**Kick-off memo: active ribbon microphone with shock mount**

Studios that record voice, piano, brass and guitar cabinets like the sound of a ribbon, but many of their preamplifiers are too noisy at the gain it needs. We want a side-address ribbon microphone with built-in electronics and a figure-8 pattern, sold with its own shock mount. Volume is 400 sets a year.

**Sound and power**
- At least 20 mV/Pa, open circuit.
- 130 dB SPL at no more than 0.5% distortion; self-noise no more than 20 dB(A).
- Useful from 40 Hz to 15 kHz, with a switchable low cut between 80 and 120 Hz.
- 48 V phantom power, no more than 10 mA, through a three-pin male XLR to IEC 61076-2-103.
- Dry indoor use, with close breath and metal dust.

**Size**
- Microphone no more than 300 mm long and 55 mm across, controls included.
- Mount no more than 150 mm wide, so that two can stand side by side.
- Complete set no more than 1.6 kg, for light boom stands.

**Mount**
- Fits a 5/8 inch-27 stand thread, with at least 8 mm of thread.
- Works upright and upside down: at least 180 degrees of tilt, stepless or in steps no coarser than 20 degrees, holding 1.5 N m without creep.
- Vertical bounce below 15 Hz, to keep floor noise out.
- At least 3 mm of free movement each way in every working position.
- Returns to its place after a 2 g knock or a 4 N push at the top of the microphone.
- The microphone comes out of the mount without tools.

**Cost**
- Build cost no more than 700 dollars a set, and no more than 5,000 dollars of tooling in total.

Processes and suppliers are open.

## Design

## What the targets come down to

Three targets shape the design. A ribbon gives microvolts, and we need 20 mV/Pa. The figure-8 pattern needs open air in front of and behind the ribbon. The suspended mass, about 1 kg, must bounce below 15 Hz and still work upside down.

The load cases are 10 N of weight, up to 30 N in a 2 g knock, 4 N at the top, and 1.5 N m at the tilt joint.

## From microvolts to millivolts

I estimate 75 µV/Pa from a 2.5 µm aluminium ribbon, 4.7 mm wide, in a 5 mm gap. A 1:110 transformer alone gives 8 mV, which is too little. A gain of about six and a 2:1 output transformer follow: 75 µV × 110 × 6 / 2 = 24.8 mV/Pa.

At 130 dB (63 Pa) the output is 1.6 V. The stage ahead of the output transformer then swings 3.1 V rms, or 8.9 V peak to peak, on a rail of about 25 V.

## Electronics below, air on both sides

Transformers beside the motor would block one face of the ribbon. I stack everything in one 45 mm tube instead: connector, board, input transformer, motor. This uses the length allowance and keeps the diameter small. About 60 mm separates the magnets from the input transformer's can, to limit their stray field in its core.

The motor stands on two M3 rods with 71 mm spacers. Its top tongue sits in a rubber collar, which squeezes it 0.3 mm a side. Rails and spacers are faced within 0.03 mm, because a 0.1 mm difference between left and right leans the tongue by 0.1 × 105 / 32 = 0.33 mm.

## A 0.15 mm gap beside the foil

Two 50 × 6 × 5 mm magnets leave 0.15 mm on each side of the ribbon, whose free length is 53 mm. A steel frame holds them and returns part of the flux. The lower terminal's carrier slides to set the tension, then locks.

The frame's legs are only 6 mm wide, because a wider frame lengthens the sound path from front to back and costs treble. The price is saturation. At an estimated 0.59 T in the gap, each leg would have to carry 0.59 × 300 / 2 / 36 = 2.5 T, more than mild steel can.

## A shell that is mostly opening

The tube is cut to a wedge, 45 mm thick below and 12.6 mm at the top. Two side rails remain, with 159 mm high windows between them. The outer mesh is 62% open. The gauze behind it has 0.2 mm openings against metal dust, and screens that are 78% open cover the middle 48 mm of the motor.

## Options weighed

| Choice | Taken | Rejected, and why |
|---|---|---|
| Head | tube cut to a wedge | round mesh basket: needs its own frame and seams |
| Hold in mount | threaded ring on the base | clip round the tube: relies on friction on paint when upside down |
| Suspension | cords at two levels, about 108 mm apart | one level: little to stop a tall microphone tipping |
| Cord seats | 14 sawn slits | welded hooks: more pieces and more jigs |
| Tilt lock | 24 face teeth | friction disc: 1.5 / (0.2 × 0.007) = 1,070 N of clamp |

## Floating the cradle

A steel cup with two bent uprights carries the microphone. Four elastic loops tie it to a U-shaped yoke that is open at the front. Each loop is pinched in four slits, 1.2 mm wide for a 2.1 mm stretched cord. I estimate 5.8 N/mm vertically, so 1 kg bounces at √(5,800 / 1) / 2π = 12 Hz.

## Tilt that cannot creep

The teeth have a mean radius of 7 mm and 30 degree flanks. Without counting friction, they need 1.5 / 0.007 × tan 30° = 124 N of clamp. A wing knob gives about 420 N at 0.5 N m. Backing it off 1¼ turns parts the teeth.

## Materials and processes for 400 a year

The tooling limit rules out die castings and press tools, so pieces start as bar, tube, rod or sheet.

| Pieces | Material | Process | What it asks of the shape |
|---|---|---|---|
| Body | brass C360 | turn from tube, mill, paint | stock bore, slots wider than the cutter |
| Top bar | brass C360 | mill, tap, paint | one section |
| Base, lock ring, stand socket, wing knob | brass C360 | turn, thread; mill all but the ring; broach the base's keyway; hob the ribs on ring and socket; paint | thread run-outs, masked threads |
| Rails; spacers | brass C360; C260 | saw, face the ends; drill and tap the rails | stock sections |
| Deck; ribbon clamps | brass C260 | laser-cut; clamps tinned | plain holes |
| Terminals | brass C360 | saw, drill, tap, tin | one thickness |
| Motor frame | mild steel S235 | laser-cut, mill, tap, nickel-plate | rounded window corners |
| Carriers | phenolic laminate | laser-cut, mill | lips open to the cutter |
| Cup | steel S355 | turn, mill, paint | blind holes for the uprights |
| Uprights, yoke | steel S355 | turn the uprights' lower ends; bend, saw slits, paint | one bend radius in each piece |
| Lug | steel S355 | laser-cut, mill face and teeth, paint | V-grooves for a 60 degree cutter |
| Circuit board | FR4 | etch, reflow; then solder in the switch and transformer | small parts, not drawn, on one side |
| Felt washer; motor collar | felt; EPDM rubber | cut from sheet | flat outlines |

Brass keeps the shell non-magnetic around the motor. Aluminium would be lighter, but the mass limit does not need it, and a lighter microphone bounces faster.

Bought parts are the magnets, foil, transformers, switch, XLR insert, mesh, cord and its crimp sleeves, snap ring and fasteners. The mesh is pressed over a block and trimmed by hand.

## Order of assembly

1. Bond the magnets into the frame. Fit carriers, terminals and ribbon, set the tension, lock it and add the screens.
2. Solder the insert's leads to its pins. Fit insert, rails and board to the base, then the deck with the input transformer, rods, spacers and motor. Solder the remaining lead ends.
3. Screw the top bar with its collar into the body, slide the grilles up the bore and bond them.
4. Lower the body over the motor and fix it with two rear screws.
5. Braze the cradle, weld the yoke and lug, and paint. Fit ring, snap ring and felt, join the swivel, and lace the cords.
6. Screw in the microphone.

## Check against the brief

| Target | Verdict |
|---|---|
| 20 mV/Pa | to be tested; 24.8 calculated |
| 130 dB SPL | to be tested; about 135 estimated |
| 20 dB(A) | to be tested; about 17 estimated |
| 40 Hz to 15 kHz | to be tested; ribbon tuned to 20 Hz, treble lifted in the amplifier |
| Figure-8 pattern | to be tested; the shell opens alike in front and behind |
| Low cut 80 to 120 Hz | to be tested; 102 Hz estimated |
| Phantom power, 10 mA | to be tested; 0.22 W / 48 V = 4.6 mA planned |
| XLR | drawn with a 16 mm bore, 2.4 mm pins, keyway and latch groove; sizes still to be compared with the standard's limits, and a plug tried |
| Breath and dust | to be tested; dust is open, as grains that pass the 0.2 mm gauze can bridge the 0.15 mm gaps: it needs openings below 0.15 mm, and its effect on treble measured |
| 300 × 55 mm | met: 265 mm, and 46.5 mm over the switch lever |
| Mount 150 mm wide | met: 125 mm |
| 1.6 kg | met: 1.36 kg |
| Stand thread, 8 mm | met: tapped 10 mm deep |
| Tilt 180 degrees, steps of 20 | met: upright to upside down in steps of 15; the joint itself turns 242 degrees, but near its ends the microphone reaches the stand |
| Hold 1.5 N m | met by calculation: 124 N of clamp needed, about 420 N available |
| Bounce below 15 Hz | to be tested; 12 Hz estimated |
| 3 mm free movement | upright 7.5 mm, body to yoke; worst position to be tested, 3.8 mm estimated |
| Returns after knock or push | to be tested; slits grip an estimated 14 N or more, against 6.4 N under the push; their load in the 30 N knock has yet to be calculated |
| Out without tools | met: lock ring turned by hand |
| 700 dollars; 5,000 tooling | not costed; served by stock sections, sawn slits and hand-formed mesh, but pieces, labour and tooling must be priced before release |

Besides dust, three weak spots stay open. The saturated legs cost an estimated 11% of the field, so field and sensitivity are measured on the first motor; if they fall short, the legs must be wider. The cord grip rests on an assumed friction of 0.25 and needs a pull test; a cord that slips calls for narrower slits. The ribbon has no stop, only mesh and screens to slow a gust. Should close breath stretch it, the motor needs finer screens.

design.py (build123d, millimetres) builds the pieces and their assembly, and ends with product, the parts list, where each made piece names the folder of its shop programs. Its other words: bodies: what moves as one, the first standing still; joins: how the copies of a body hold; joints: a tree, each at 0 in the pose drawn; after: joints that move first; holds_by: the pair that keeps a setting, or hand, or load; stops: copies that meet at the end of a range; couples: gears, screws, belts and cables; cables: drawn only; order: each copy with the way it comes from, and how far; show: about six seconds of the product at work; stands: false if it is held, hung or bolted down; mounted: what a wall, door or bench holds; comes_out: pulls right out; along: threaded on before the wire is fixed; flexes: a piece that bends as the hinge; slings: cloth or cord fast to two bodies; in_place: wound, tied or threaded where it sits; yearly: how many are made in a year; spec: the ratings, loads, sizes and flows of such a product; turn: leaves its place by turning; tolerances: datums, sizes and fits that matter, by piece. Part 1 of 2:

FILE: design.py
"""Active ribbon microphone in an elastic shock mount. Heights count from the underside of the base ring."""
from math import acos, asin, copysign, cos, degrees, pi, radians, sin, sqrt, tan

from build123d import *


# Body: a tube that two hollow sweeps cut to a wedge
BODY_D, BORE_D, SEAM, TOP = 45, 40, 9, 244
WEDGE = [(22.5, 58), (11.4, 158), (6.3, TOP)]  # half thickness at three heights
TIP_R, EDGE = 6, 0.3
SLOTS, SLOT_W, SLOT_PITCH, SLOT_Z, SPINE = 14, 3.4, 5, 161.7, 7.6
NOTCH_W, NOTCH_H, NOTCH_R = 6, 3.2, 1
BAR_W, BAR_H, BAR_D, BAR_SCREW_Z = 12.9, 8, 39.9, 239
PAD, PAD_T, PAD_SQUEEZE, POCKET_R = (12.6, 9.6), 4, 0.3, 2  # a rubber collar in the top bar grips the motor's tongue by its sides
TIP_ROOM, TIP_ROOM_H = (10.4, 7.4), 5  # over the tongue
SEAT_D, REGISTER_D, REGISTER_H = 40.3, 40.2, 8
REAR_SCREW_Z, REAR_SCREW_ANGLES, REAR_TAP, BAR_TAP = 13, (50, 130), 7, 6.5
HEAD_SEAT = 22.3  # radius at which the countersunk heads end

# Base
SPIGOT_D, SPIGOT_L, SPIGOT_PITCH, RELIEF_D, RELIEF_W = 24, 21, 1, 22.4, 3  # M24 x 1
XLR_D, XLR_PIN_D, XLR_PIN_L = 16, 2.4, 26  # IEC 61076-2-103 male
XLR_PINS = [(-4.06, 0), (4.06, 0), (0, 3.81)]  # 1 ground, 2 hot, 3 cold
LATCH_D, LATCH_W, LATCH_Z, KEY_W, KEY_R = 19.8, 3, -18, 2.5, 8.9  # the XLR's latch groove lies deeper than its keyway
INSERT_D, INSERT_Z, INSERT_H, LEAD_BORE = XLR_D - 0.06, -5, 11, 14  # the step to the smaller bore takes the plug's push
SET_ANGLE, SET_SCREW_Z, SET_SCREW_L, SET_BORE, SET_IN = 45, 3, 10, 6, 2  # the screw's tip holds the insert between two pins
WELL_W, WELL_Y, WELL_Z, WELL_R, GATE_W = 14, (-18.4, -1), 7, 3, 7  # room for the switch
COUNTERBORE_D, COUNTERBORE_H = 6, 4

# Grille: a tray of woven wire, lined with gauze; its skirt lies in the bore and its top folds in under the bar
MESH_WIRE, MESH_STEP, GAUZE_T = 0.45, 1.5, 0.1  # a wire crosses the next after one step across and one along
MESH_R, FOLD_R, MESH_PROUD = 3, 2, 0.2
MESH_SEAT, SKIRT, SKIRT_GAP, GRILLE_Z = BORE_D / 2 - 0.03, 8, 0.4, 66

# Chassis
RAIL, RAIL_X, RAIL_L, RAIL_TAP, RAIL_HOLES = 6, 16, 45, 8.5, (14, 31)
RAIL_Z = SEAM + REGISTER_H
DECK_D, DECK_T, DECK_Z = 39, 2, RAIL_Z + RAIL_L
DECK_SCREW_Y, LEAD_HOLE_D = 8, 8
ROD_L, ROD_IN, NUT_H, SPACER_D, SPACER_WALL = 90, 7, 2.4, 5, 0.9
FACED = 0.03  # rails and spacers keep their length within this, so that the motor stands plumb under its collar
BOARD_W, BOARD_T, BOARD_Z, TAB_W, TAB_Z = 37.6, 1.6, (18, 61), 12, 7.5
SWITCH_Z, SWITCH_BODY, SWITCH_PINS = SEAM + NOTCH_H / 2, (8.2, 5.2, 8.6), (-2.54, 0, 2.54)
LEVER_PIVOT, LEVER_L, LEVER_THROW = 12, 7.4, 12
INPUT_CAN, LEAD_X = (17, 24, 38), 2
OUTPUT_CAN, OUTPUT_Z = (24, 20, 14), 39
OUTPUT_PINS = [(x, OUTPUT_Z + y) for x in (-10, 10) for y in (-3.75, 3.75)]
XLR_PADS, INPUT_PADS = [(-3.5, 20.5), (3.5, 20.5), (0, 20.5)], [(-LEAD_X, 58.5), (LEAD_X, 58.5)]

# Ribbon motor, about its middle
MOTOR_Z, GAP, MAGNET_L, MAGNET_W, GLUE = 187, 5, 50, 5, 0.05
FRAME_T, FRAME_LEG, FRAME_L, WINDOW_L, WINDOW_R = 6, 6, 78, 68, 2
WINDOW_W = GAP + 2 * (MAGNET_W + GLUE)
FRAME_W = WINDOW_W + 2 * FRAME_LEG
NECK_W, FOOT_W, FOOT_H, FOOT_Z, TONGUE_LEAD = 9, 38, 6, -52, 1.5
TONGUE_Z, SPACER_L = TOP - BAR_H + PAD_T - MOTOR_Z, MOTOR_Z + FOOT_Z - DECK_Z - DECK_T
TERMINAL, TERMINAL_Z, CLAMP_T, CLAMP_X = (12, 6, 3), 29.5, 1.5, 3.7
SOLDER_D, SOLDER_L = 1.5, 1.5  # the leads are soldered into the terminal's back
CARRIER_W, CARRIER_T, CARRIER_X, TENSION = 8, 1.2, 10.3, 0.5
LIP_L, LIP_H, LIP_PLAY = 4, 1.8, 0.03  # two lips guide the carrier in the frame's window, and seat the terminal
RIBBON_W, RIBBON_T, RIBBON_TAIL, CREASES, CREASE_H = 4.7, 0.1, 2.5, 40, 0.3  # foil of 0.0025 drawn thicker
SCREEN_L = 48

# Cradle
FELT_D, FELT_T = 42, 3
CUP_D, CUP_H, CUP_TOP, SPOT_D, SPOT_X = 43, 11, -2.5, 9, 20.7
FELT_BORE, CUP_BORE, RECESS_D, RECESS_H = 35, 30.2, 34.6, 2.4
LEG_X, LEG_HOLE, LEG_DROP = 16.4, 5.6, 0.5  # each leg stands on the floor of a blind hole
RIB_MODULE, RING_RIBS, RING_H = 0.3, 115, 9  # the straight knurls are hobbed as fine ribs
RING_D = RIB_MODULE * (RING_RIBS + 2)
COLLAR_D, COLLAR_H, COLLAR_EDGE, GUIDE_D, RING_THREAD = 30, 12, 0.4, 24.6, 11
SNAP_WIRE, SNAP_Z, SNAP_GAP = 2, 9.8, 4  # DIN 7993 A30
FLOOR = CUP_TOP - CUP_H - RING_H
POST_D, POST_X, POST_R, POST_KNEE, POST_LEAN, POST_TOP = 7, 41, 10.5, 62, 11, 101.5
CUP_Z = CUP_TOP - CUP_H / 2
LEG_D, LEG_Z, SHOULDER_X = 5.5, CUP_Z - LEG_DROP, 25
CORD_D, SLIT_W = 2.1, 1.2  # every seat is a sawn slit that pinches the stretched cord
POST_SLOT, POST_CROWN = 6.5, 3.6  # depth of the top slit, and radius of its floor
LEG_SLITS, LEG_SLOT, LEG_CROWN = (30.7, 27.7), 2, 3  # for the inner and the outer loop
CORD_STRETCH = 1.4  # laced at 8 N, on which the cradle bounces at 12 Hz

# Yoke and swivel
YOKE_D, YOKE_X, YOKE_Z, YOKE_FRONT, YOKE_BACK, YOKE_R = 10, 57.5, 48.5, -45, 35, 13
SEAT_DEPTH, SIDE_SEAT, BACK_SEAT = 4, 24, 42
MOUTH_D, MOUTH_R, MOUTH_Z = 4, 1.5, 3.6  # the cords leave the slits over rounded mouths
PIVOT_Y, LUG_T, LUG_R, LUG_TAPER = 71, 6, 12.5, 22
LUG_HOLE, SADDLE = 6.1, 2.5
SOCKET_H, SOCKET_DROP, SOCKET_RIBS, CHEEK_D = 13.5, 14.5, 75, 21
SOCKET_D = RIB_MODULE * (SOCKET_RIBS + 2)
STAND_D, STAND_PITCH, STAND_L, STAND_CORE, STAND_BORE, STAND_MOUTH = 15.875, 25.4 / 27, 10, 15, 11.5, 16.4  # 5/8-27 stand thread
TEETH, TOOTH_FLANK, TOOTH_TIP, ROSETTE, ROSETTE_H = 24, 30, 0.45, (5.5, 8.5), 2  # face teeth lock the tilt in steps of 15 degrees
CHEEK_X, CHEEK_R, WASHER_T = LUG_T / 2 + ROSETTE_H - 2 * TOOTH_TIP, 10, 1.6
HUB_D, HUB_L, WING_SPAN, WING_L, WING_T, WING_TURN = 12, 24.5, 31, 9, 5, 26
STUD_D, STUD_L, STUD_THREAD = 6, 15, 8  # M6
TILT = (-211, 31)  # the lug meets the socket's shoulder at both ends
RELEASE = 1.25  # so many turns of the knob, and millimetres, part the teeth
SLEEVE_D, SLEEVE_L, SLEEVE_AT = 4, 24, 0.47

UP = (Align.CENTER, Align.CENTER, Align.MIN)
DOWN = (Align.CENTER, Align.CENTER, Align.MAX)


def turned(*profile):
    """The solid that a half section of (radius, z) gives about Z."""
    with BuildPart() as blank:
        with BuildSketch(Plane.XZ):
            Polygon(*profile, align=None)
        revolve()
    return blank.part


def radial(angle, radius, z):
    """A place on a cylinder, with its Z pointing outward."""
    return Rot(0, 0, angle) * Pos(radius, 0, z) * Rot(0, 90, 0)


def serration(teeth, z0, z1):
    """The grooves of a ribbed grip."""
    m, slope = RIB_MODULE, tan(radians(20))
    with BuildPart() as grooves:
        with BuildSketch(Plane.XY.offset(z0)):
            with PolarLocations(m * teeth / 2, teeth, 180 / teeth):
                Polygon(*[(h * m, side * m * (pi / 4 + h * slope)) for h, side in ((-1.25, -1), (1.25, -1), (1.25, 1), (-1.25, 1))], align=None)
        extrude(amount=z1 - z0)
    return grooves.part


def make_body():
    with BuildPart() as body:
        r = BODY_D / 2
        add(turned((SEAT_D / 2 + EDGE, SEAM), (r - EDGE, SEAM), (r, SEAM + EDGE), (r, TOP), (BORE_D / 2, TOP),
                   (BORE_D / 2, RAIL_Z + 1), (SEAT_D / 2, RAIL_Z + 1), (SEAT_D / 2, SEAM + EDGE)))
        with BuildSketch(Plane.YZ) as wedge:
            with BuildLine():
                ThreePointArc(*WEDGE)
                Polyline(WEDGE[0], (r + 1, WEDGE[0][1]), (r + 1, 0), (0, 0), (0, TOP), WEDGE[-1])
            make_face()
            fillet(wedge.vertices().group_by(Axis.Y)[-1].sort_by(Axis.X)[-1], TIP_R)
            mirror(about=Plane.YZ)
        extrude(amount=BODY_D, both=True, mode=Mode.INTERSECT)
        with Locations(*[(0, side * (SPINE + r) / 2, SLOT_Z + k * SLOT_PITCH) for side in (-1, 1) for k in range(SLOTS)]):
            Box(2 * BODY_D, r, SLOT_W, mode=Mode.SUBTRACT)
        with BuildSketch(Plane.XZ):
            with Locations((0, SEAM)):
                RectangleRounded(NOTCH_W, 2 * NOTCH_H, NOTCH_R)
        extrude(amount=BODY_D, mode=Mode.SUBTRACT)
        for d, z, angles in ((2, BAR_SCREW_Z, (0, 180)), (2.5, REAR_SCREW_Z, REAR_SCREW_ANGLES)):
            with Locations(*[radial(angle, r, z) for angle in angles]):
                CounterSinkHole(0.6 * d, 1.12 * d + r - HEAD_SEAT, 5, 90)
    return body.part


def make_top_bar():
    with BuildPart() as bar:
        with BuildSketch(Plane.YZ) as section:
            Rectangle(BAR_W, BAR_H, align=(Align.CENTER, Align.MIN))
            fillet(section.vertices().group_by(Axis.Y)[-1], TIP_R)
        extrude(amount=BAR_D, both=True)
        Cylinder(BAR_D / 2, BAR_H, align=UP, mode=Mode.INTERSECT)
        for size, depth in ((PAD, PAD_T), (TIP_ROOM, TIP_ROOM_H)):
            with BuildSketch():
                RectangleRounded(*size, POCKET_R)
            extrude(amount=depth, mode=Mode.SUBTRACT)
        with Locations(*[radial(angle, BAR_D / 2, BAR_SCREW_Z - TOP + BAR_H) for angle in (0, 180)]):
            Hole(1, BAR_TAP)
            Hole(0.8, BAR_TAP + 1.5)
    return bar.part


def make_motor_pad():
    with BuildPart() as pad:
        with BuildSketch():
            RectangleRounded(*PAD, POCKET_R)
            RectangleRounded(NECK_W - 2 * PAD_SQUEEZE, FRAME_T - 2 * PAD_SQUEEZE, 0.5, mode=Mode.SUBTRACT)
        extrude(amount=PAD_T)
    return pad.part


def make_base():
    with BuildPart() as base:
        r, s, x, g = BODY_D / 2, SPIGOT_D / 2, XLR_D / 2, REGISTER_D / 2
        add(turned((x + 0.5, -SPIGOT_L), (s - 0.8, -SPIGOT_L), (s, 0.8 - SPIGOT_L), (s, -RELIEF_W), (RELIEF_D / 2, -RELIEF_W),
                   (RELIEF_D / 2, 0), (r - 0.5, 0), (r, 0.5), (r, SEAM - EDGE), (r - EDGE, SEAM), (g, SEAM), (g, RAIL_Z - 0.5),
                   (g - 0.5, RAIL_Z), (LEAD_BORE / 2, RAIL_Z), (LEAD_BORE / 2, INSERT_Z + INSERT_H), (x, INSERT_Z + INSERT_H), (x, 0.5 - SPIGOT_L)))
        with Locations((0, 0, LATCH_Z)):
            Cylinder(LATCH_D / 2, LATCH_W, align=UP, mode=Mode.SUBTRACT)
        with Locations((0, -KEY_R / 2)):
            Box(KEY_W, KEY_R, 2 * SPIGOT_L, mode=Mode.SUBTRACT)
        with BuildSketch(Plane.XY.offset(WELL_Z)):
            with Locations((0, sum(WELL_Y) / 2)):
                RectangleRounded(WELL_W, WELL_Y[1] - WELL_Y[0], WELL_R)
        extrude(amount=RAIL_Z, mode=Mode.SUBTRACT)
        with Locations((0, -r, SEAM)):
            Box(GATE_W, r, RAIL_Z, align=UP, mode=Mode.SUBTRACT)
        with Locations(*[Location((x, 0, 0), (180, 0, 0)) for x in (-RAIL_X, RAIL_X)]):
            Hole(1.7, RAIL_Z)
            Cylinder(COUNTERBORE_D / 2, COUNTERBORE_H, align=DOWN, mode=Mode.SUBTRACT)
        with Locations(*[radial(angle, g, REAR_SCREW_Z) for angle in REAR_SCREW_ANGLES]):
            Hole(1.25, REAR_TAP)
            Hole(1.025, REAR_TAP + 1.5)
        with Locations(radial(SET_ANGLE, r, SET_SCREW_Z)):
            Hole(1.5, r - 5)
            Hole(1.6, SET_BORE)
    return base.part


SWEEP = Edge.make_three_point_arc(*WEDGE)
FOLD_Z = TOP - BAR_H - FOLD_R
ROWS = [FOLD_Z + FOLD_R * pi / 2 - k * MESH_STEP for k in range(int((TOP - BAR_H - GRILLE_Z) / MESH_STEP) + 1)]  # along the unfolded grille


def half_thickness(z):
    return SWEEP.arc_center.X - sqrt(SWEEP.radius ** 2 - (z - SWEEP.arc_center.Y) ** 2)


def grille_section(row):
    """The centre (x, y) of the rounded corner, and how far round from the middle the corner and the skirt end."""
    face = min(half_thickness(min(row, FOLD_Z)) + MESH_PROUD, MESH_SEAT - 0.1)
    corner, edge = acos((face - MESH_R) / (MESH_SEAT - MESH_R)), acos(max(face - SKIRT, SKIRT_GAP) / MESH_SEAT)
    x = (MESH_SEAT - MESH_R) * sin(corner)
    return x, face - MESH_R, x + MESH_R * corner, x + MESH_R * corner + MESH_SEAT * (edge - corner)


def on_grille(across, row, depth, inset=0):
    """A point of the grille, at a depth under its outside."""
    x, y, corner, _ = grille_section(row)
    fold, turn = max(row - FOLD_Z, 0) / FOLD_R, (min(max(abs(across), x), corner) - x) / MESH_R
    r, z = MESH_R - FOLD_R + (FOLD_R - depth) * cos(fold) - inset, min(row, FOLD_Z) + (FOLD_R - depth) * sin(fold)
    point = Vector(min(abs(across), x) + r * sin(turn), y + r * cos(turn), z).rotate(Axis.Z, -degrees(max(abs(across) - corner, 0) / MESH_SEAT))
    return Vector(copysign(point.X, across), point.Y, point.Z)


def woven_wire(crossings):  # round wire drawn with four sides
    points, r = [on_grille(*crossing) for crossing in crossings], MESH_WIRE / 2 - 0.01
    sections = []
    for (across, row, depth), before, point, after in zip(crossings, [points[0], *points], points, [*points[1:], points[-1]]):
        out = on_grille(across, row, depth - r) - point
        side = out.cross(after - before).normalized() * r
        sections.append(Wire.make_polygon([point + out, point + side, point - out, point - side]).edges())
    sides = [Face.make_surface_from_curves(*pair) for a, b in zip(sections, sections[1:]) for pair in zip(a, b)]
    return Solid(Shell([*sides, Face(Wire(sections[0])), Face(Wire(sections[-1]))]))


def make_grille():
    """Two sets of diagonal wires, which pass over and under in turn."""
    wires = [[(way * (k - start) * MESH_STEP, row, MESH_WIRE * (1 + way * (-1) ** k / 2))
              for k, row in enumerate(ROWS) if abs(k - start) * MESH_STEP < grille_section(row)[-1]]
             for way in (1, -1) for start in range(-20, len(ROWS) + 20, 2)]
    return Compound([woven_wire(crossings) for crossings in wires if len(crossings) > 2])


def make_inner_mesh():  # gauze drawn as a skin
    with BuildPart() as gauze:
        for row in ROWS[:2] + ROWS[2::3]:
            x, _, corner, edge = grille_section(row)
            sides = [[on_grille(across, row, 2 * MESH_WIRE, inset) for across in (x, (x + corner) / 2, corner, (corner + edge) / 2, edge)] for inset in (0, GAUZE_T)]
            with BuildSketch(Plane.XY.offset(sides[0][0].Z)):
                with BuildLine():
                    for points in sides:
                        ThreePointArc(points[:3])
                        ThreePointArc(points[2:])
                    Line(sides[0][-1], sides[1][-1])
                    mirror(about=Plane.YZ)
                    for first, *_ in sides:
                        Line(first, (-first.X, first.Y, first.Z))
                make_face()
        loft(ruled=True)
    return gauze.part


def make_rail():
    with BuildPart() as rail:
        Box(RAIL, RAIL, RAIL_L, align=UP)
        with Locations(Pos(0, 0, RAIL_L), Rot(180, 0, 0)):
            Hole(1.5, RAIL_TAP)
            Hole(1.25, RAIL_TAP + 2)
        with Locations(*[Location((0, 0, z), (90, 0, 0)) for z in RAIL_HOLES]):
            Hole(1)
    return rail.part


def make_spacer():
    with BuildPart() as spacer:
        Cylinder(SPACER_D / 2, SPACER_L, align=UP)
        Hole(SPACER_D / 2 - SPACER_WALL)
    return spacer.part


DECK_HOLES = [(-RAIL_X, 0, 3.4), (RAIL_X, 0, 3.4), (0, -DECK_SCREW_Y, 2.4), (0, DECK_SCREW_Y, 2.4), (0, 0, LEAD_HOLE_D)]


def make_deck():
    with BuildPart() as deck:
        Cylinder(DECK_D / 2, DECK_T, align=UP)
        for x, y, d in DECK_HOLES:
            with Locations((x, y)):
                Hole(d / 2)
    return deck.part


BOARD_HALF = [(TAB_W / 2, TAB_Z), (TAB_W / 2, BOARD_Z[0]), (BOARD_W / 2, BOARD_Z[0]), (BOARD_W / 2, BOARD_Z[1])]
BOARD_OUTLINE = BOARD_HALF + [(-x, y) for x, y in reversed(BOARD_HALF)]
BOARD_SCREWS = [(x, RAIL_Z + z) for x in (-RAIL_X, RAIL_X) for z in RAIL_HOLES]
BOARD_PINS = [(x, SWITCH_Z) for x in SWITCH_PINS] + OUTPUT_PINS + XLR_PADS + INPUT_PADS


def make_board():
    with BuildPart() as board:
        with BuildSketch() as outline:
            Polygon(*BOARD_OUTLINE, align=None)
            fillet(outline.vertices(), 1)
        extrude(amount=BOARD_T)
        with Locations(*BOARD_SCREWS):
            Hole(1.1)
        with Locations(*BOARD_PINS):
            Hole(0.5)
    return board.part


FRAME_HALF = [(FOOT_W / 2, FOOT_Z), (FOOT_W / 2, FOOT_Z + FOOT_H), (NECK_W / 2, FOOT_Z + FOOT_H), (NECK_W / 2, -FRAME_L / 2),
              (FRAME_W / 2, -FRAME_L / 2), (FRAME_W / 2, FRAME_L / 2), (NECK_W / 2, FRAME_L / 2), (NECK_W / 2, TONGUE_Z - TONGUE_LEAD),
              (NECK_W / 2 - TONGUE_LEAD, TONGUE_Z)]
FRAME_OUTLINE = FRAME_HALF + [(-x, y) for x, y in reversed(FRAME_HALF)]
CARRIER_SCREWS = [(x, y) for y in (-TERMINAL_Z, TERMINAL_Z) for x in (-CARRIER_X, CARRIER_X)]


def frame_outline():
    with BuildSketch() as outline:
        Polygon(*FRAME_OUTLINE, align=None)
        fillet(outline.vertices(), 1)
    return outline.face()


def make_motor_frame():
    with BuildPart() as frame:
        with BuildSketch():
            add(frame_outline())
            RectangleRounded(WINDOW_W, WINDOW_L, WINDOW_R, mode=Mode.SUBTRACT)
        extrude(amount=FRAME_T / 2, both=True)
        with Locations(*[Location((0, TONGUE_Z, z), (45, 0, 0)) for z in (-FRAME_T / 2, FRAME_T / 2)]):  # lead-in
            Box(FRAME_W, TONGUE_LEAD * sqrt(2), TONGUE_LEAD * sqrt(2), mode=Mode.SUBTRACT)
        with Locations(*CARRIER_SCREWS):
            Hole(1)
        with Locations(*[Location((x, FOOT_Z, 0), (90, 0, 0)) for x in (-RAIL_X, RAIL_X)]):
            Hole(1.7, FOOT_H)
    return frame.part


def make_strip(thickness, hole):
    with BuildPart() as strip:
        Box(*TERMINAL[:2], thickness, align=UP)
        with GridLocations(2 * CLAMP_X, 0, 2, 1):
            Hole(hole / 2)
    return strip.part


def make_terminal():
    with BuildPart() as terminal:
        add(make_strip(TERMINAL[2], 2))
        Cylinder(SOLDER_D / 2, SOLDER_L, align=UP, mode=Mode.SUBTRACT)
    return terminal.part


def make_clamp():
    return make_strip(CLAMP_T, 2.2)


def carrier_lips():
    with BuildSketch() as lips:
        Rectangle(WINDOW_W - 2 * LIP_PLAY, LIP_L)
        Rectangle(TERMINAL[0] + 2 * GLUE, LIP_L, mode=Mode.SUBTRACT)
    return lips.sketch


def make_carrier():
    with BuildPart() as carrier:
        with BuildSketch():
            RectangleRounded(FRAME_W, CARRIER_W, 1)
            with GridLocations(CLAMP_X, 0, 3, 1):
                Circle(1.2, mode=Mode.SUBTRACT)
            with GridLocations(2 * CARRIER_X, 0, 2, 1):  # the slots set the ribbon's tension
                SlotCenterToCenter(2 * TENSION, 2.4, rotation=90, mode=Mode.SUBTRACT)
        extrude(amount=CARRIER_T)
        extrude(carrier_lips(), amount=CARRIER_T + LIP_H)
    return carrier.part


def make_motor_screen():  # gauze drawn as a skin
    with BuildPart() as screen:
        Box(FRAME_W, SCREEN_L, GAUZE_T, align=UP)
    return screen.part

def make_ribbon():
    end, step = TERMINAL_Z + TERMINAL[1] / 2, MAGNET_L / CREASES
    creases = [((k + 0.5) * step - MAGNET_L / 2, CREASE_H * (-1) ** k) for k in range(CREASES)]
    line = [(-end, 0), (-MAGNET_L / 2, 0), *creases, (MAGNET_L / 2, 0), (end, 0)]
    with BuildPart() as ribbon:
        with BuildSketch(Plane.YZ):
            Polygon(*line, *[(y, z + RIBBON_T) for y, z in reversed(line)], align=None)
            with GridLocations(2 * end + RIBBON_T, 0, 2, 1), Locations((0, RIBBON_T)):  # the tails fold over the terminals
                Rectangle(RIBBON_T, RIBBON_TAIL, align=(Align.CENTER, Align.MAX))
        extrude(amount=RIBBON_W / 2, both=True)
    return ribbon.part


def make_magnet():
    with BuildPart() as magnet:
        Box(MAGNET_W, MAGNET_L, FRAME_T)
    return magnet.part


def make_input_transformer():
    with BuildPart() as can:
        with BuildSketch():
            RectangleRounded(*INPUT_CAN[:2], 2)
        extrude(amount=INPUT_CAN[2])
        with GridLocations(0, 2 * DECK_SCREW_Y, 1, 2):
            Hole(1, 5)
        with Locations((0, 0, INPUT_CAN[2] / 2)), GridLocations(2 * LEAD_X, 0, 2, 1):
            Cylinder(0.4, INPUT_CAN[2] + 6)
    return can.part


def make_output_transformer():
    with BuildPart() as can:
        with Locations((0, OUTPUT_Z)):
            Box(*OUTPUT_CAN, align=DOWN)
        with Locations(*OUTPUT_PINS):
            Cylinder(0.35, BOARD_T + 1.2, align=UP)
    return can.part


def make_switch_case():
    with BuildPart() as case:
        Box(*SWITCH_BODY, align=UP)
        Cylinder(2.2, LEVER_PIVOT + 1.2, align=UP)
        with Locations((0, 0, LEVER_PIVOT)):
            Sphere(1.45, mode=Mode.SUBTRACT)
            Cone(1.1, 1.5, 1.3, align=UP, mode=Mode.SUBTRACT)
        with Locations(*[(x, 0) for x in SWITCH_PINS]):
            Cylinder(0.35, BOARD_T + 1.2, align=DOWN)
    return case.part


def make_switch_lever():
    with BuildPart() as lever:
        Sphere(1.4)
        Cone(0.8, 1, LEVER_L - 0.8, align=UP)
        with Locations((0, 0, LEVER_L - 1)):
            Sphere(1.1)
    return lever.part


def make_xlr_insert():
    with BuildPart() as insert:
        Cylinder(INSERT_D / 2, INSERT_H, align=UP)
        Box(KEY_W - 0.1, KEY_R - 0.2, INSERT_H, align=(Align.CENTER, Align.MAX, Align.MIN))
        with Locations(*XLR_PINS):
            Hole(XLR_PIN_D / 2)
        with Locations(radial(SET_ANGLE, INSERT_D / 2, SET_SCREW_Z - INSERT_Z)):
            Hole(1.6, SET_IN)
    return insert.part


def make_xlr_pin():
    with BuildPart() as pin:
        Cylinder(XLR_PIN_D / 2, XLR_PIN_L, align=DOWN)
        fillet(pin.edges().sort_by(Axis.Z)[0], 1)
    return pin.part


def make_felt_washer():
    with BuildPart() as felt:
        Cylinder(FELT_D / 2, FELT_T, align=UP)
        Hole(FELT_BORE / 2)
    return felt.part


def make_cup():
    with BuildPart() as cup:
        r, b, h = CUP_D / 2, CUP_BORE / 2, CUP_H / 2
        add(turned((b + EDGE, -h), (r - 0.5, -h), (r, 0.5 - h), (r, h - 0.5), (r - 0.5, h), (RECESS_D / 2, h),
                   (RECESS_D / 2, h - RECESS_H), (b, h - RECESS_H), (b, EDGE - h)))
        with Locations(radial(0, SPOT_X, -LEG_DROP), radial(180, SPOT_X, -LEG_DROP)):
            Hole(LEG_HOLE / 2, SPOT_X - LEG_X)
            Cylinder(SPOT_D / 2, 2, align=UP, mode=Mode.SUBTRACT)
    return cup.part


def make_lock_ring():
    with BuildPart() as ring:
        r, c, s, g = RING_D / 2, COLLAR_D / 2, SPIGOT_D / 2, GUIDE_D / 2
        add(turned((s, -RING_H), (r - 0.5, -RING_H), (r, 0.5 - RING_H), (r, -0.5), (r - 0.5, 0), (c, 0), (c, COLLAR_H - COLLAR_EDGE),
                   (c - COLLAR_EDGE, COLLAR_H), (g + 0.5, COLLAR_H), (g, COLLAR_H - 0.5), (g, RING_THREAD - RING_H + g - s), (s, RING_THREAD - RING_H)))
        with Locations((0, 0, SNAP_Z)):
            Torus(c + 0.1, SNAP_WIRE / 2 + 0.1, mode=Mode.SUBTRACT)
        add(serration(RING_RIBS, -RING_H, 0), mode=Mode.SUBTRACT)
    return ring.part


def make_snap_ring():
    gap = degrees(2 * asin(SNAP_GAP / COLLAR_D))
    with BuildPart() as ring:
        Torus(COLLAR_D / 2, SNAP_WIRE / 2, major_angle=360 - gap, rotation=(0, 0, 90 + gap / 2))
    return ring.part


POST_END = Pos(POST_X + (POST_TOP - POST_KNEE) * tan(radians(POST_LEAN)), 0, POST_TOP) * Rot(0, POST_LEAN, 0)
LEG_SEATS = [Pos(x, 0, LEG_Z - POST_D / 2) * Rot(180, 0, 0) for x in LEG_SLITS]


def crowned_slit(depth, radius):
    """A slit along Y, down from z = 0; its floor is rounded for the cord."""
    with BuildPart() as slit:
        with BuildSketch(Plane.YZ):
            with Locations((0, -depth - radius)):
                Rectangle(2 * POST_D, depth + radius + 1, align=(Align.CENTER, Align.MIN))
                Circle(radius, mode=Mode.SUBTRACT)
        extrude(amount=SLIT_W / 2, both=True)
    return slit.part


def make_upright():
    with BuildPart() as post:
        with BuildLine() as path:
            FilletPolyline((LEG_X, 0, LEG_Z), (POST_X, 0, LEG_Z), (POST_X, 0, POST_KNEE), POST_END.position, radius=POST_R)
        with BuildSketch(Plane(path.line @ 0, z_dir=path.line % 0)):
            Circle(POST_D / 2)
        sweep()
        with BuildSketch(Plane(radial(0, SHOULDER_X, LEG_Z))):
            Circle(POST_D)
            Circle(LEG_D / 2, mode=Mode.SUBTRACT)
        extrude(amount=-SHOULDER_X, mode=Mode.SUBTRACT)
        add([POST_END * crowned_slit(POST_SLOT, POST_CROWN), *[place * crowned_slit(LEG_SLOT, LEG_CROWN) for place in LEG_SEATS]], mode=Mode.SUBTRACT)
    return post.part


# Cord seats on the right half of the yoke: the middle of the slit's floor, with X pointing out of the slit
SEAT_IN = YOKE_D / 2 - SEAT_DEPTH
SEATS = {"end": Location((YOKE_X, YOKE_FRONT + SEAT_DEPTH), -90), "back": Location((BACK_SEAT, YOKE_BACK + SEAT_IN), 90),
         "front": Pos(YOKE_X + SEAT_IN, -SIDE_SEAT), "rear": Pos(YOKE_X + SEAT_IN, SIDE_SEAT)}


def cord_seat():
    with BuildPart() as seat:
        with BuildSketch(Plane.YZ.offset(SLIT_W / 2)) as mouth:
            with Locations((0, MOUTH_Z)):
                Rectangle(MOUTH_D / 2, MOUTH_R, align=Align.MIN)
            with Locations((MOUTH_D / 2, MOUTH_Z)):
                Circle(MOUTH_R, mode=Mode.SUBTRACT)
        revolve(axis=Axis((SLIT_W / 2, 0, 0), (0, 0, 1)), revolution_arc=90)
        extrude(mouth.sketch, amount=SEAT_DEPTH, dir=(1, 0, 0))
        mirror(about=Plane.XZ)
        mirror(about=Plane.XY)
        Box(2 * SEAT_DEPTH, SLIT_W, 2 * YOKE_D, align=(Align.MIN, Align.CENTER, Align.CENTER))
    return seat.part


def make_yoke():
    with BuildPart() as yoke:
        with BuildLine() as path:
            FilletPolyline((0, YOKE_BACK), (YOKE_X, YOKE_BACK), (YOKE_X, YOKE_FRONT), radius=YOKE_R)
        with BuildSketch(Plane(path.line @ 0, z_dir=path.line % 0)):
            Circle(YOKE_D / 2)
        sweep()
        add([place * cord_seat() for place in SEATS.values()], mode=Mode.SUBTRACT)
        mirror(about=Plane.YZ)
    return yoke.part


LUG_REACH = PIVOT_Y - YOKE_BACK
LUG_TANGENT = (-LUG_R * sin(radians(LUG_TAPER)), LUG_R * cos(radians(LUG_TAPER)))
LUG_NECK = (LUG_TANGENT[0] - (LUG_TANGENT[1] - YOKE_D / 2) / tan(radians(LUG_TAPER)), YOKE_D / 2)


# A groove's root falls outward, so that its flanks meet the pitch plane in radii and lie flat on the mating teeth
FLANK_SLOPE = tan(radians(TOOTH_FLANK))
ROOT_SLOPE = pi / TEETH / 2 / FLANK_SLOPE
ROOT_ENDS = [(r, -TOOTH_TIP - r * ROOT_SLOPE) for r in (ROSETTE[0] - 0.2, ROSETTE[1] + 0.2)]


def tooth_grooves(turn):
    """The V-grooves of a toothed face at z = 0."""
    (inner, _), (outer, _) = ROOT_ENDS
    with BuildPart() as groove:
        for rise in (0.01, ROSETTE_H):
            with BuildSketch(Plane((-rise * ROOT_SLOPE * FLANK_SLOPE ** 2, 0, rise - TOOTH_TIP), (1, 0, -ROOT_SLOPE), (ROOT_SLOPE, 0, 1))):
                SlotCenterPoint(((inner + outer) / 2, 0), (outer, 0), 2 * rise * FLANK_SLOPE)
        loft(ruled=True)
    return [Rot(0, 0, 360 * (k + turn) / TEETH) * groove.part for k in range(TEETH)]


def lug_outline():
    with BuildSketch() as outline:
        half = [LUG_TANGENT, LUG_NECK, (SADDLE - LUG_REACH, YOKE_D / 2)]
        Polygon(*half, *[(x, -y) for x, y in reversed(half)], align=None)
        Circle(LUG_R)
        with Locations((-LUG_REACH, 0)):
            Circle(YOKE_D / 2, mode=Mode.SUBTRACT)
    return outline.face()


def make_lug():
    with BuildPart() as lug:
        extrude(lug_outline(), amount=LUG_T / 2, both=True)
        with BuildSketch(Plane.XY.offset(LUG_T / 2)):
            Circle(ROSETTE[1])
            Circle(ROSETTE[0], mode=Mode.SUBTRACT)
        extrude(amount=ROSETTE_H)
        add([Pos(0, 0, LUG_T / 2 + ROSETTE_H) * groove for groove in tooth_grooves(0)], mode=Mode.SUBTRACT)
        Hole(LUG_HOLE / 2)
    return lug.part


def make_stand_socket():
    with BuildPart() as socket:
        r, c, low = SOCKET_D / 2, CHEEK_D / 2, -SOCKET_DROP - SOCKET_H
        add(turned((0, low), (r - 0.5, low), (r, low + 0.5), (r, c - r - SOCKET_DROP), (c, -SOCKET_DROP), (c, c), (0, c)))
        with BuildSketch(Plane.YZ):
            with Locations((0, c - CHEEK_R)):
                Rectangle(SOCKET_D, SOCKET_D, align=(Align.CENTER, Align.MIN))
                SlotOverall(CHEEK_D + 0.2, 2 * CHEEK_R, mode=Mode.SUBTRACT)
        extrude(amount=SOCKET_D, both=True, mode=Mode.SUBTRACT)
        with Locations((CHEEK_X - SOCKET_D, 0, -SOCKET_DROP)):
            Box(2 * SOCKET_D, 2 * SOCKET_D, 2 * SOCKET_D, align=UP, mode=Mode.SUBTRACT)
        with Locations(Rot(0, 90, 0)):
            Hole(STUD_D / 2)
        add([radial(180, -CHEEK_X, 0) * groove for groove in tooth_grooves(0.5)], mode=Mode.SUBTRACT)
        with Locations(Location((0, 0, low), (180, 0, 0))):
            CounterSinkHole(STAND_D / 2, STAND_MOUTH / 2, STAND_L, 90)
            Hole(STAND_CORE / 2, STAND_BORE)
        add(serration(SOCKET_RIBS, low, -SOCKET_DROP), mode=Mode.SUBTRACT)
    return socket.part


def wing_outline():
    with BuildSketch() as wings:
        Rectangle(WING_SPAN + 4, WING_T)
        Circle(HUB_D / 2 + 0.5)
        fillet(wings.vertices().sort_by_distance((0, 0, 0))[:4], WING_T)
    return wings.sketch


def make_wing_knob():
    with BuildPart() as knob:
        s, h, w = STUD_D / 2, HUB_D / 2, WING_SPAN / 2
        add(turned((0, -STUD_L), (s - 0.7, -STUD_L), (s, 0.7 - STUD_L), (s, 0), (h, 0), (h, HUB_L - WING_L), (w - 1, HUB_L - WING_L),
                   (w, HUB_L - WING_L + 1), (w, HUB_L - 2), (w - 2, HUB_L), (0, HUB_L)))
        extrude(wing_outline(), amount=WING_SPAN, both=True, mode=Mode.INTERSECT)
    return knob.part


def cord_path(side, outer):
    """Corners of one loop: through the upright's top, round the yoke, under the leg and round the yoke again."""
    front, rear = [(SEATS[name] * Pos(CORD_D / 2, 0)).position for name in (("end", "back") if outer else ("front", "rear"))]
    top = (POST_END * Pos(0, 0, CORD_D * (0.5 + outer) - POST_SLOT)).position
    leg = (LEG_SEATS[outer] * Pos(0, 0, CORD_D / 2 - LEG_SLOT)).position
    half = lambda seat, y: [(top.X, y, top.Z), *[(seat.X, seat.Y, YOKE_Z + z) for z in (YOKE_D / 2, -YOKE_D / 2)], (leg.X, y, leg.Z)]
    clear = (POST_D + CORD_D) / 2
    points = [Vector(side * x, y, z) for x, y, z in half(rear, clear)[::-1] + half(front, -clear)]
    run = (points[0] - points[1]).normalized()
    join = Plane(points[1] + (points[0] - points[1]) * SLEEVE_AT, z_dir=run)
    return [join.origin - run, *points[1:], points[0], join.origin + run], join.location


def cut_length(side, outer):
    points = cord_path(side, outer)[0]
    return round(sum((a - b).length for a, b in zip(points, points[1:])) / CORD_STRETCH)


def make_cord(side, outer):
    with BuildPart() as cord:
        points = cord_path(side, outer)[0]
        with BuildLine() as path:
            FilletPolyline(*points, radius=3)
        with BuildSketch(Plane(points[0], z_dir=points[1] - points[0])):
            Circle(CORD_D / 2)
        sweep()
    return cord.part


def make_sleeve():
    a, b, r = SLEEVE_L / 2, SLEEVE_L / 3, CORD_D / 2
    return turned((r, -a), (r + 0.5, -a), (SLEEVE_D / 2, -b), (SLEEVE_D / 2, b), (r + 0.5, a), (r, a))


def make_screw(d, length, head):
    """ISO 10642 "sunk", ISO 7045 "pan", ISO 4762 "cap" or ISO 4026 "set"."""
    with BuildPart() as screw:
        Cylinder(d / 2, length, align=DOWN)
        if head == "sunk":
            Cone(d / 2, 1.12 * d, 0.62 * d, align=DOWN)
        elif head != "set":
            Cylinder(*{"pan": (d, 0.8 * d), "cap": (2.75, d)}[head], align=UP)
        with BuildSketch(screw.faces().sort_by(Axis.Z)[-1]):
            if head == "pan":
                Rectangle(d, 0.4)
                Rectangle(0.4, d)
            else:
                RegularPolygon({"sunk": 0.32, "cap": 0.42, "set": 0.25}[head] * d, 6, major_radius=False)
        extrude(amount=-0.45 * d, mode=Mode.SUBTRACT)
    return screw.part


def make_rod():
    with BuildPart() as rod:
        Cylinder(1.5, ROD_L, align=DOWN)
    return rod.part


def make_nut():
    with BuildPart() as nut:
        with BuildSketch():
            RegularPolygon(2.75, 6, major_radius=False, rotation=90)
            Circle(1.5, mode=Mode.SUBTRACT)
        extrude(amount=NUT_H)
    return nut.part


def make_washer():
    with BuildPart() as washer:
        Cylinder(6, WASHER_T, align=UP)
        Hole(3.2)
    return washer.part


MIC = Pos(0, 0, -FLOOR)
MOTOR = MIC * Pos(0, 0, MOTOR_Z) * Rot(90, 0, 0)  # Y up, Z to the front
BOARD = MIC * Pos(0, -RAIL / 2, 0) * Rot(90, 0, 0)
SWITCH = BOARD * Pos(0, SWITCH_Z, BOARD_T)
PIVOT = MIC * Pos(0, PIVOT_Y, YOKE_Z)
FLIP, HALVES, ENDS = Rot(0, 180, 0), [Rot(0, 0, 0), Rot(0, 0, 180)], (-TERMINAL_Z, TERMINAL_Z)
BACK = -FRAME_T / 2 - CARRIER_T
CORDS = {"Left outer cord": (-1, True), "Left inner cord": (-1, False), "Right outer cord": (1, True), "Right inner cord": (1, False)}

if __name__ == "__main__":
    grille, inner_mesh, upright, rail, rod, nut = make_grille(), make_inner_mesh(), make_upright(), make_rail(), make_rod(), make_nut()
    magnet, carrier, terminal, clamp, screen = make_magnet(), make_carrier(), make_terminal(), make_clamp(), make_motor_screen()
    pin, spacer, sleeve, pan6 = make_xlr_pin(), make_spacer(), make_sleeve(), make_screw(2, 6, "pan")
    bar_screw, body_screw, rail_screw = make_screw(2, 8, "sunk"), make_screw(2.5, 8, "sunk"), make_screw(3, 20, "cap")
    assembly = Compound(children=[
        MIC * make_body(),  # Body-1
        MIC * Pos(0, 0, TOP - BAR_H) * make_top_bar(),  # Top bar-1
        MIC * Pos(0, 0, TOP - BAR_H) * make_motor_pad(),  # Motor pad-1
        *[MIC * radial(angle, HEAD_SEAT, BAR_SCREW_Z) * bar_screw for angle in (0, 180)],  # Bar screw
        *[MIC * half * grille for half in HALVES],  # Grille
        *[MIC * half * inner_mesh for half in HALVES],  # Inner mesh
        MIC * make_base(),  # Base-1
        *[MIC * radial(angle, HEAD_SEAT, REAR_SCREW_Z) * body_screw for angle in REAR_SCREW_ANGLES],  # Body screw
        MIC * Pos(0, 0, INSERT_Z) * make_xlr_insert(),  # XLR insert-1
        *[MIC * Pos(x, y, INSERT_Z + INSERT_H + 3) * pin for x, y in XLR_PINS],  # XLR pin
        MIC * radial(SET_ANGLE, INSERT_D / 2 - SET_IN + SET_SCREW_L, SET_SCREW_Z) * make_screw(3, SET_SCREW_L, "set"),  # Insert screw, thread lock-1
        *[MIC * Pos(x, 0, RAIL_Z) * rail for x in (-RAIL_X, RAIL_X)],  # Rail
        *[MIC * Pos(x, 0, COUNTERBORE_H) * FLIP * rail_screw for x in (-RAIL_X, RAIL_X)],  # Rail screw
        BOARD * make_board(),  # Circuit board-1
        *[BOARD * Pos(x, y, BOARD_T) * pan6 for x, y in BOARD_SCREWS],  # Board screw
        BOARD * make_output_transformer(),  # Output transformer-1
        SWITCH * make_switch_case(),  # Low-cut switch-1
        SWITCH * Pos(0, 0, LEVER_PIVOT) * Rot(0, -LEVER_THROW, 0) * make_switch_lever(),  # Switch lever-1
        MIC * Pos(0, 0, DECK_Z) * make_deck(),  # Deck-1
        MIC * Pos(0, 0, DECK_Z + DECK_T) * make_input_transformer(),  # Input transformer-1
        *[MIC * Pos(0, y, DECK_Z) * FLIP * pan6 for y in (-DECK_SCREW_Y, DECK_SCREW_Y)],  # Transformer screw
        *[MIC * Pos(x, 0, DECK_Z - ROD_IN + ROD_L) * rod for x in (-RAIL_X, RAIL_X)],  # Support rod
        *[MIC * Pos(x, 0, DECK_Z + DECK_T) * spacer for x in (-RAIL_X, RAIL_X)],  # Spacer
        *[MIC * Pos(x, 0, MOTOR_Z + FOOT_Z + FOOT_H) * nut for x in (-RAIL_X, RAIL_X)],  # Lock nut
        MOTOR * make_motor_frame(),  # Motor frame-1
        *[MOTOR * half * Pos((GAP + MAGNET_W) / 2, 0, 0) * magnet for half in HALVES],  # Magnet
        *[MOTOR * Pos(0, y, BACK) * carrier for y in ENDS],  # Carrier
        *[MOTOR * Pos(x, y, BACK) * FLIP * pan6 for x, y in CARRIER_SCREWS],  # Carrier screw, thread lock
        *[MOTOR * Pos(0, y, -TERMINAL[2]) * terminal for y in ENDS],  # Terminal
        MOTOR * make_ribbon(),  # Ribbon-1
        *[MOTOR * Pos(0, y, RIBBON_T) * clamp for y in ENDS],  # Clamp
        *[MOTOR * Pos(x, y, RIBBON_T + CLAMP_T) * pan6 for y in ENDS for x in (-CLAMP_X, CLAMP_X)],  # Clamp screw
        *[MOTOR * Pos(0, 0, z) * screen for z in (FRAME_T / 2, -FRAME_T / 2 - GAUZE_T)],  # Motor screen
        MIC * Pos(0, 0, CUP_Z) * make_cup(),  # Cup-1
        *[MIC * half * upright for half in HALVES],  # Upright
        MIC * Pos(0, 0, CUP_TOP) * make_felt_washer(),  # Felt washer-1
        MIC * Pos(0, 0, CUP_TOP - CUP_H) * make_lock_ring(),  # Lock ring-1
        MIC * Pos(0, 0, CUP_TOP - CUP_H + SNAP_Z) * make_snap_ring(),  # Snap ring-1
        MIC * Pos(0, 0, YOKE_Z) * make_yoke(),  # Yoke-1
        PIVOT * Plane.YZ.location * make_lug(),  # Lug-1
        PIVOT * make_stand_socket(),  # Stand socket-1
        PIVOT * radial(180, LUG_T / 2, 0) * make_washer(),  # Knob washer-1
        PIVOT * radial(180, LUG_T / 2 + WASHER_T, 0) * Rot(0, 0, -WING_TURN) * make_wing_knob(),  # Wing knob-1
        MIC * make_cord(*CORDS["Left outer cord"]),  # Left outer cord-1
        MIC * make_cord(*CORDS["Left inner cord"]),  # Left inner cord-1
        MIC * make_cord(*CORDS["Right outer cord"]),  # Right outer cord-1
        MIC * make_cord(*CORDS["Right inner cord"]),  # Right inner cord-1
        *[MIC * cord_path(*loop)[1] * sleeve for loop in CORDS.values()],  # Cord sleeve
    ])


def copies(name, *numbers):
    return [f"{name}-{k}" for k in numbers or (1,)]


def made(folder, material, finish, **more):
    return {"folder": folder, "material": material, "finish": finish, **more}


def bought(name, material, finish, grams, **more):
    return {"bought": name, "material": material, "finish": finish, "grams": grams, **more}


def thread(male, d, pitch, start, end):
    return {"male": male, "d": d, "pitch": pitch, "from": start, "to": end}

def put(names, way, travel):
    return {"put": names, "from": way, "travel": travel}


def wire(colour, *points):
    """A lead through points (x, y, z, direction) of the microphone."""
    return {"d": 0.9, "finish": f"{colour} plastic", "through": [["microphone", [x, y, z - FLOOR], way] for x, y, z, way in points]}


X, Y, Z, NX, NY, NZ = [1, 0, 0], [0, 1, 0], [0, 0, 1], [-1, 0, 0], [0, -1, 0], [0, 0, -1]
SATIN, BLACK = "#2b2c30 paint", "#141416 paint"
SWITCH_UNIT, XLR_UNIT = "sub-miniature toggle switch SPDT on-on 48 V 0.1 A, board mount", "XLR 3-pin male insert, gold contacts"
CAN_TOP, EDGE_X = DECK_Z + DECK_T + INPUT_CAN[2], FRAME_W / 2 + 0.5


def ribbon_lead(side):
    """Two returns from the upper terminal, glued down both edges of the frame, cancel hum.
    Below the motor they are twisted with the lower terminal's lead (side 0)."""
    z, back = MOTOR_Z + (TERMINAL_Z if side else -TERMINAL_Z), 0.6 - BACK
    down = [(side * CLAMP_X, back, z - 4, [side, 0, -1]), (side * (EDGE_X - 1), back - 1, z - 6, [side, 0, 0]), (side * EDGE_X, 0, z - 9, NZ),
            (side * EDGE_X, 0, MOTOR_Z - FRAME_L / 2 + 2, NZ)] if side else [(0, back, z - 3, NZ)]
    turns = [(90 * k - 120 * side + 90, MOTOR_Z + FOOT_Z + FOOT_H - 3 * k) for k in range(10)]
    twist = [(0.6 * cos(radians(a)), back + 0.6 * sin(radians(a)), h, [-0.3 * sin(radians(a)), 0.3 * cos(radians(a)), -1]) for a, h in turns]
    return wire("red" if side else "blue", (0, FRAME_T / 2, z, Y), *down, *twist, (-LEAD_X if side else LEAD_X, 0, CAN_TOP + 3, NZ))


product = {
    "name": "Active ribbon microphone in a shock mount",
    "yearly": 400,
    "pieces": {
        "Body": made("body", "brass C360", SATIN),
        "Top bar": made("top_bar", "brass C360", SATIN),
        "Motor pad": made("motor_pad", "rubber EPDM", "black rubber"),
        "Base": made("base", "brass C360", SATIN, threads=[thread(True, SPIGOT_D, SPIGOT_PITCH, [0, 0, -SPIGOT_L], [0, 0, -RELIEF_W])]),
        "Rail": made("rail", "brass C360", "brass"),
        "Spacer": made("spacer", "brass C260", "brass"),
        "Deck": made("deck", "brass C260", "brass"),
        "Circuit board": made("circuit_board", "FR4", "green"),
        "Motor frame": made("motor_frame", "mild steel S235", "nickel"),
        "Carrier": made("carrier", "phenolic laminate", "brown plastic"),
        "Terminal": made("terminal", "brass C360", "tinned"),
        "Clamp": made("clamp", "brass C260", "tinned"),
        "Cup": made("cup", "structural steel S355", BLACK),
        "Upright": made("upright", "structural steel S355", BLACK),
        "Felt washer": made("felt_washer", "felt", "black felt"),
        "Lock ring": made("lock_ring", "brass C360", BLACK, threads=[thread(False, SPIGOT_D, SPIGOT_PITCH, [0, 0, -RING_H], [0, 0, RING_THREAD - RING_H])]),
        "Yoke": made("yoke", "structural steel S355", BLACK),
        "Lug": made("lug", "structural steel S355", BLACK),
        "Stand socket": made("stand_socket", "brass C360", BLACK, threads=[thread(False, STUD_D, 1, [CHEEK_X, 0, 0], [CHEEK_D / 2, 0, 0])]),
        "Wing knob": made("wing_knob", "brass C360", BLACK, threads=[thread(True, STUD_D, 1, [0, 0, -STUD_L], [0, 0, STUD_THREAD - STUD_L])]),
        # wire cloth is bought off the roll; the grille's two layers are pressed together over a block and trimmed by hand
        "Grille": bought("woven wire mesh, 12 mesh x 0.45 wire, 62% open, 55 x 175 cut on the bias", "nickel silver", "#d2bfa3 metal", 6),
        "Inner mesh": bought("woven wire gauze, 100 mesh x 0.05 wire, 64% open, 50 x 175", "nickel silver", "#7a6d5b metal", 1, flexible=True),
        "Motor screen": bought("woven wire gauze, 60 mesh x 0.05 wire, 78% open, 27 x 48", "stainless steel 316", "stainless steel", 0.1, flexible=True),
        # the ribbon is crimped by hand from bought foil
        "Ribbon": bought("corrugated aluminium ribbon foil 2.5 um x 4.7", "aluminium", "aluminium", 0.002, flexible=True),
        "Magnet": bought("neodymium block magnet N42 50 x 6 x 5", "neodymium", "nickel", 11.3),  # north faces south across the gap
        # both transformers are wound to order, to these sizes
        "Input transformer": bought("ribbon input transformer 1:110 in a mu-metal can", "mu-metal", "steel", 47,
                                    threads=[thread(False, 2, 0.4, [0, y, 0], [0, y, 5]) for y in (-DECK_SCREW_Y, DECK_SCREW_Y)]),
        "Output transformer": bought("audio output transformer 2:1, board mount", "mu-metal", "steel", 28),
        "Low-cut switch": bought(SWITCH_UNIT, "plastic", "black plastic", 1.2),
        "Switch lever": bought(SWITCH_UNIT, "brass", "chrome", 0.3),
        "XLR insert": bought(XLR_UNIT, "PA6-GF30", "black plastic", 2.5),
        "XLR pin": bought(XLR_UNIT, "brass", "gold", 0.9),
        "Snap ring": bought("round wire snap ring DIN 7993 A30, on a shaft 30, wire 2", "spring steel", "steel, oiled", 2.2),
        **{name: bought(f"braided elastic cord 2.5 mm, {CORD_D} mm and 8 N at 40% stretch, cut to {cut_length(*loop)}", "rubber", "black rubber", 1.1, flexible=True)
           for name, loop in CORDS.items()},
        "Cord sleeve": bought("heat-shrink crimp sleeve for 2.5 mm cord", "brass", "black plastic", 0.6),
        "Bar screw": {"bought": "ISO10642 M2x8", "finish": "blackened steel"},
        "Body screw": {"bought": "ISO10642 M2.5x8", "finish": "blackened steel"},
        "Insert screw, thread lock": {"bought": f"ISO4026 M3x{SET_SCREW_L}", "finish": "blackened steel"},
        "Rail screw": {"bought": "ISO4762 M3x20"},
        **{name: {"bought": "ISO7045 M2x6", "finish": "brass"} for name in ("Board screw", "Transformer screw", "Carrier screw, thread lock", "Clamp screw")},
        "Support rod": {"bought": f"ROD M3x{ROD_L}", "finish": "brass"},
        "Lock nut": {"bought": "ISO4032 M3", "finish": "brass"},
        "Knob washer": {"bought": "ISO7089 M6", "finish": "blackened steel"},
    },
    "bodies": {
        # the washer lies loose on the stud, and the cords stretch between yoke and cradle
        "socket": ["Stand socket-1"],
        "knob": ["Wing knob-1", "Knob washer-1"],
        "yoke": ["Yoke-1", "Lug-1"],
        "cradle": ["Cup-1", "Upright-1", "Upright-2", "Felt washer-1", *[f"{name}-1" for name in CORDS], *copies("Cord sleeve", 1, 2, 3, 4)],
        "ring": ["Lock ring-1", "Snap ring-1"],
        "lever": ["Switch lever-1"],
        "microphone": [f"{name}-{k + 1}" for count, names in {
            1: ("Body", "Top bar", "Motor pad", "Base", "XLR insert", "Insert screw, thread lock", "Circuit board", "Output transformer",
                "Low-cut switch", "Deck", "Input transformer", "Motor frame", "Ribbon"),
            2: ("Bar screw", "Grille", "Inner mesh", "Body screw", "Rail", "Rail screw", "Transformer screw", "Support rod", "Magnet",
                "Spacer", "Lock nut", "Carrier", "Terminal", "Clamp", "Motor screen"),
            3: ("XLR pin",), 4: ("Board screw", "Carrier screw, thread lock", "Clamp screw")}.items()
            for name in names for k in range(count)],
    },
    "joins": [
        # silver-loaded epoxy under the skirts earths the grilles; the uprights are silver-brazed by torch, lying in a jig that holds both in one plane
        *[[f"{a}-{k}", b.format(k), how] for k in (1, 2) for a, b, how in (
            ("Grille", "Body-1", "glue"), ("Inner mesh", "Grille-{}", "glue"), ("Magnet", "Motor frame-1", "glue"), ("Terminal", "Carrier-{}", "glue"),
            ("Motor screen", "Motor frame-1", "glue"), ("Upright", "Cup-1", "solder"))],
        ["Output transformer-1", "Circuit board-1", "solder"], ["Low-cut switch-1", "Circuit board-1", "solder"],
        *[[name, "XLR insert-1", "press"] for name in copies("XLR pin", 1, 2, 3)],
        ["Motor pad-1", "Top bar-1", "glue"], ["Felt washer-1", "Cup-1", "glue"], ["Snap ring-1", "Lock ring-1", "snap"],
        ["Lug-1", "Yoke-1", "weld"],  # TIG
        # each loop is pinched in four slits, at marks that leave its lower runs short enough to carry the microphone
        *[[f"{name}-1", other, "clamp"] for name, (side, _) in CORDS.items() for other in ("Yoke-1", f"Upright-{1 + (side < 0)}")],
        *[[f"Cord sleeve-{k + 1}", f"{name}-1", "crimp"] for k, name in enumerate(CORDS)],
    ],
    "joints": [
        {"name": "clamp", "type": "screw", "on": "socket", "moves": "knob", "at": list(PIVOT.position), "axis": NX, "pitch": 1,
         "range": [0, 2520], "comes_out": True},
        {"name": "tilt", "type": "turn-slide", "on": "socket", "moves": "yoke", "at": list(PIVOT.position), "axis": X,
         "range": {"slide": [-RELEASE, 0], "turn": list(TILT)}, "after": {"clamp": 360 * RELEASE, "tilt.slide": -RELEASE}, "holds_by": ["Stand socket-1", "Lug-1"]},
        {"name": "sway", "type": "hinge", "on": "yoke", "moves": "cradle", "axis": X, "range": [-8, 8],
         "at": list((MIC * POST_END * Pos(0, 0, 1.5 * CORD_D - POST_SLOT)).position), "flexes": "Right outer cord-1", "holds_by": ["Right outer cord-1", "Yoke-1"]},
        # off the thread the ring turns without end, and while it is slack the microphone can be turned to face any way
        {"name": "ring", "type": "hinge", "on": "cradle", "moves": "ring", "at": [0, 0, 0], "axis": NZ, "range": [0, 3600]},
        {"name": "lift", "type": "slide", "on": "cradle", "moves": "microphone", "at": [0, 0, 0], "axis": Z, "range": [0, 10], "comes_out": True},
        {"name": "low cut", "type": "hinge", "on": "microphone", "moves": "lever", "at": list((SWITCH * Pos(0, 0, LEVER_PIVOT)).position),
         "axis": Z, "range": [0, 2 * LEVER_THROW], "holds_by": ["Switch lever-1", "Low-cut switch-1"]},
    ],
    "stops": [{"joint": "tilt.turn", "at": end, "between": ["Lug-1", "Stand socket-1"]} for end in TILT],
    "couples": [{"follows": "lift", "drive": "ring", "ratio": SPIGOT_PITCH / 360, "between": ["Base-1", "Lock ring-1"]}],
    "slings": [[f"{name}-1", "yoke", "cradle"] for name in CORDS],
    "cables": [
        *[ribbon_lead(side) for side in (0, -1, 1)],
        *[wire(colour, (x, 0, DECK_Z + DECK_T - 3, NZ), (x, -RAIL / 2, z, NY)) for colour, (x, z) in zip(("white", "yellow"), INPUT_PADS)],
        *[wire(colour, (x, y, INSERT_Z + INSERT_H + 3, Z), (u, -RAIL / 2, z, NY)) for colour, (x, y), (u, z) in zip(("black", "red", "blue"), XLR_PINS, XLR_PADS)],
    ],
    "order": [
        put(["Stand socket-1"], Z, 30),
        {"group": "yoke", "steps": [{"put": ["Yoke-1"]}, put(["Lug-1"], Y, 20)]},
        put(["@yoke"], NX, 20), put(["Knob washer-1"], NX, 20), put(["Wing knob-1"], NX, 30),
        {"group": "cradle", "steps": [
            {"put": ["Cup-1"]}, put(["Upright-1"], X, 15), put(["Upright-2"], NX, 15), put(["Lock ring-1"], NZ, 20),
            put(["Snap ring-1"], Z, 10), put(["Felt washer-1"], Z, 10)]},
        put(["@cradle"], NY, 90),
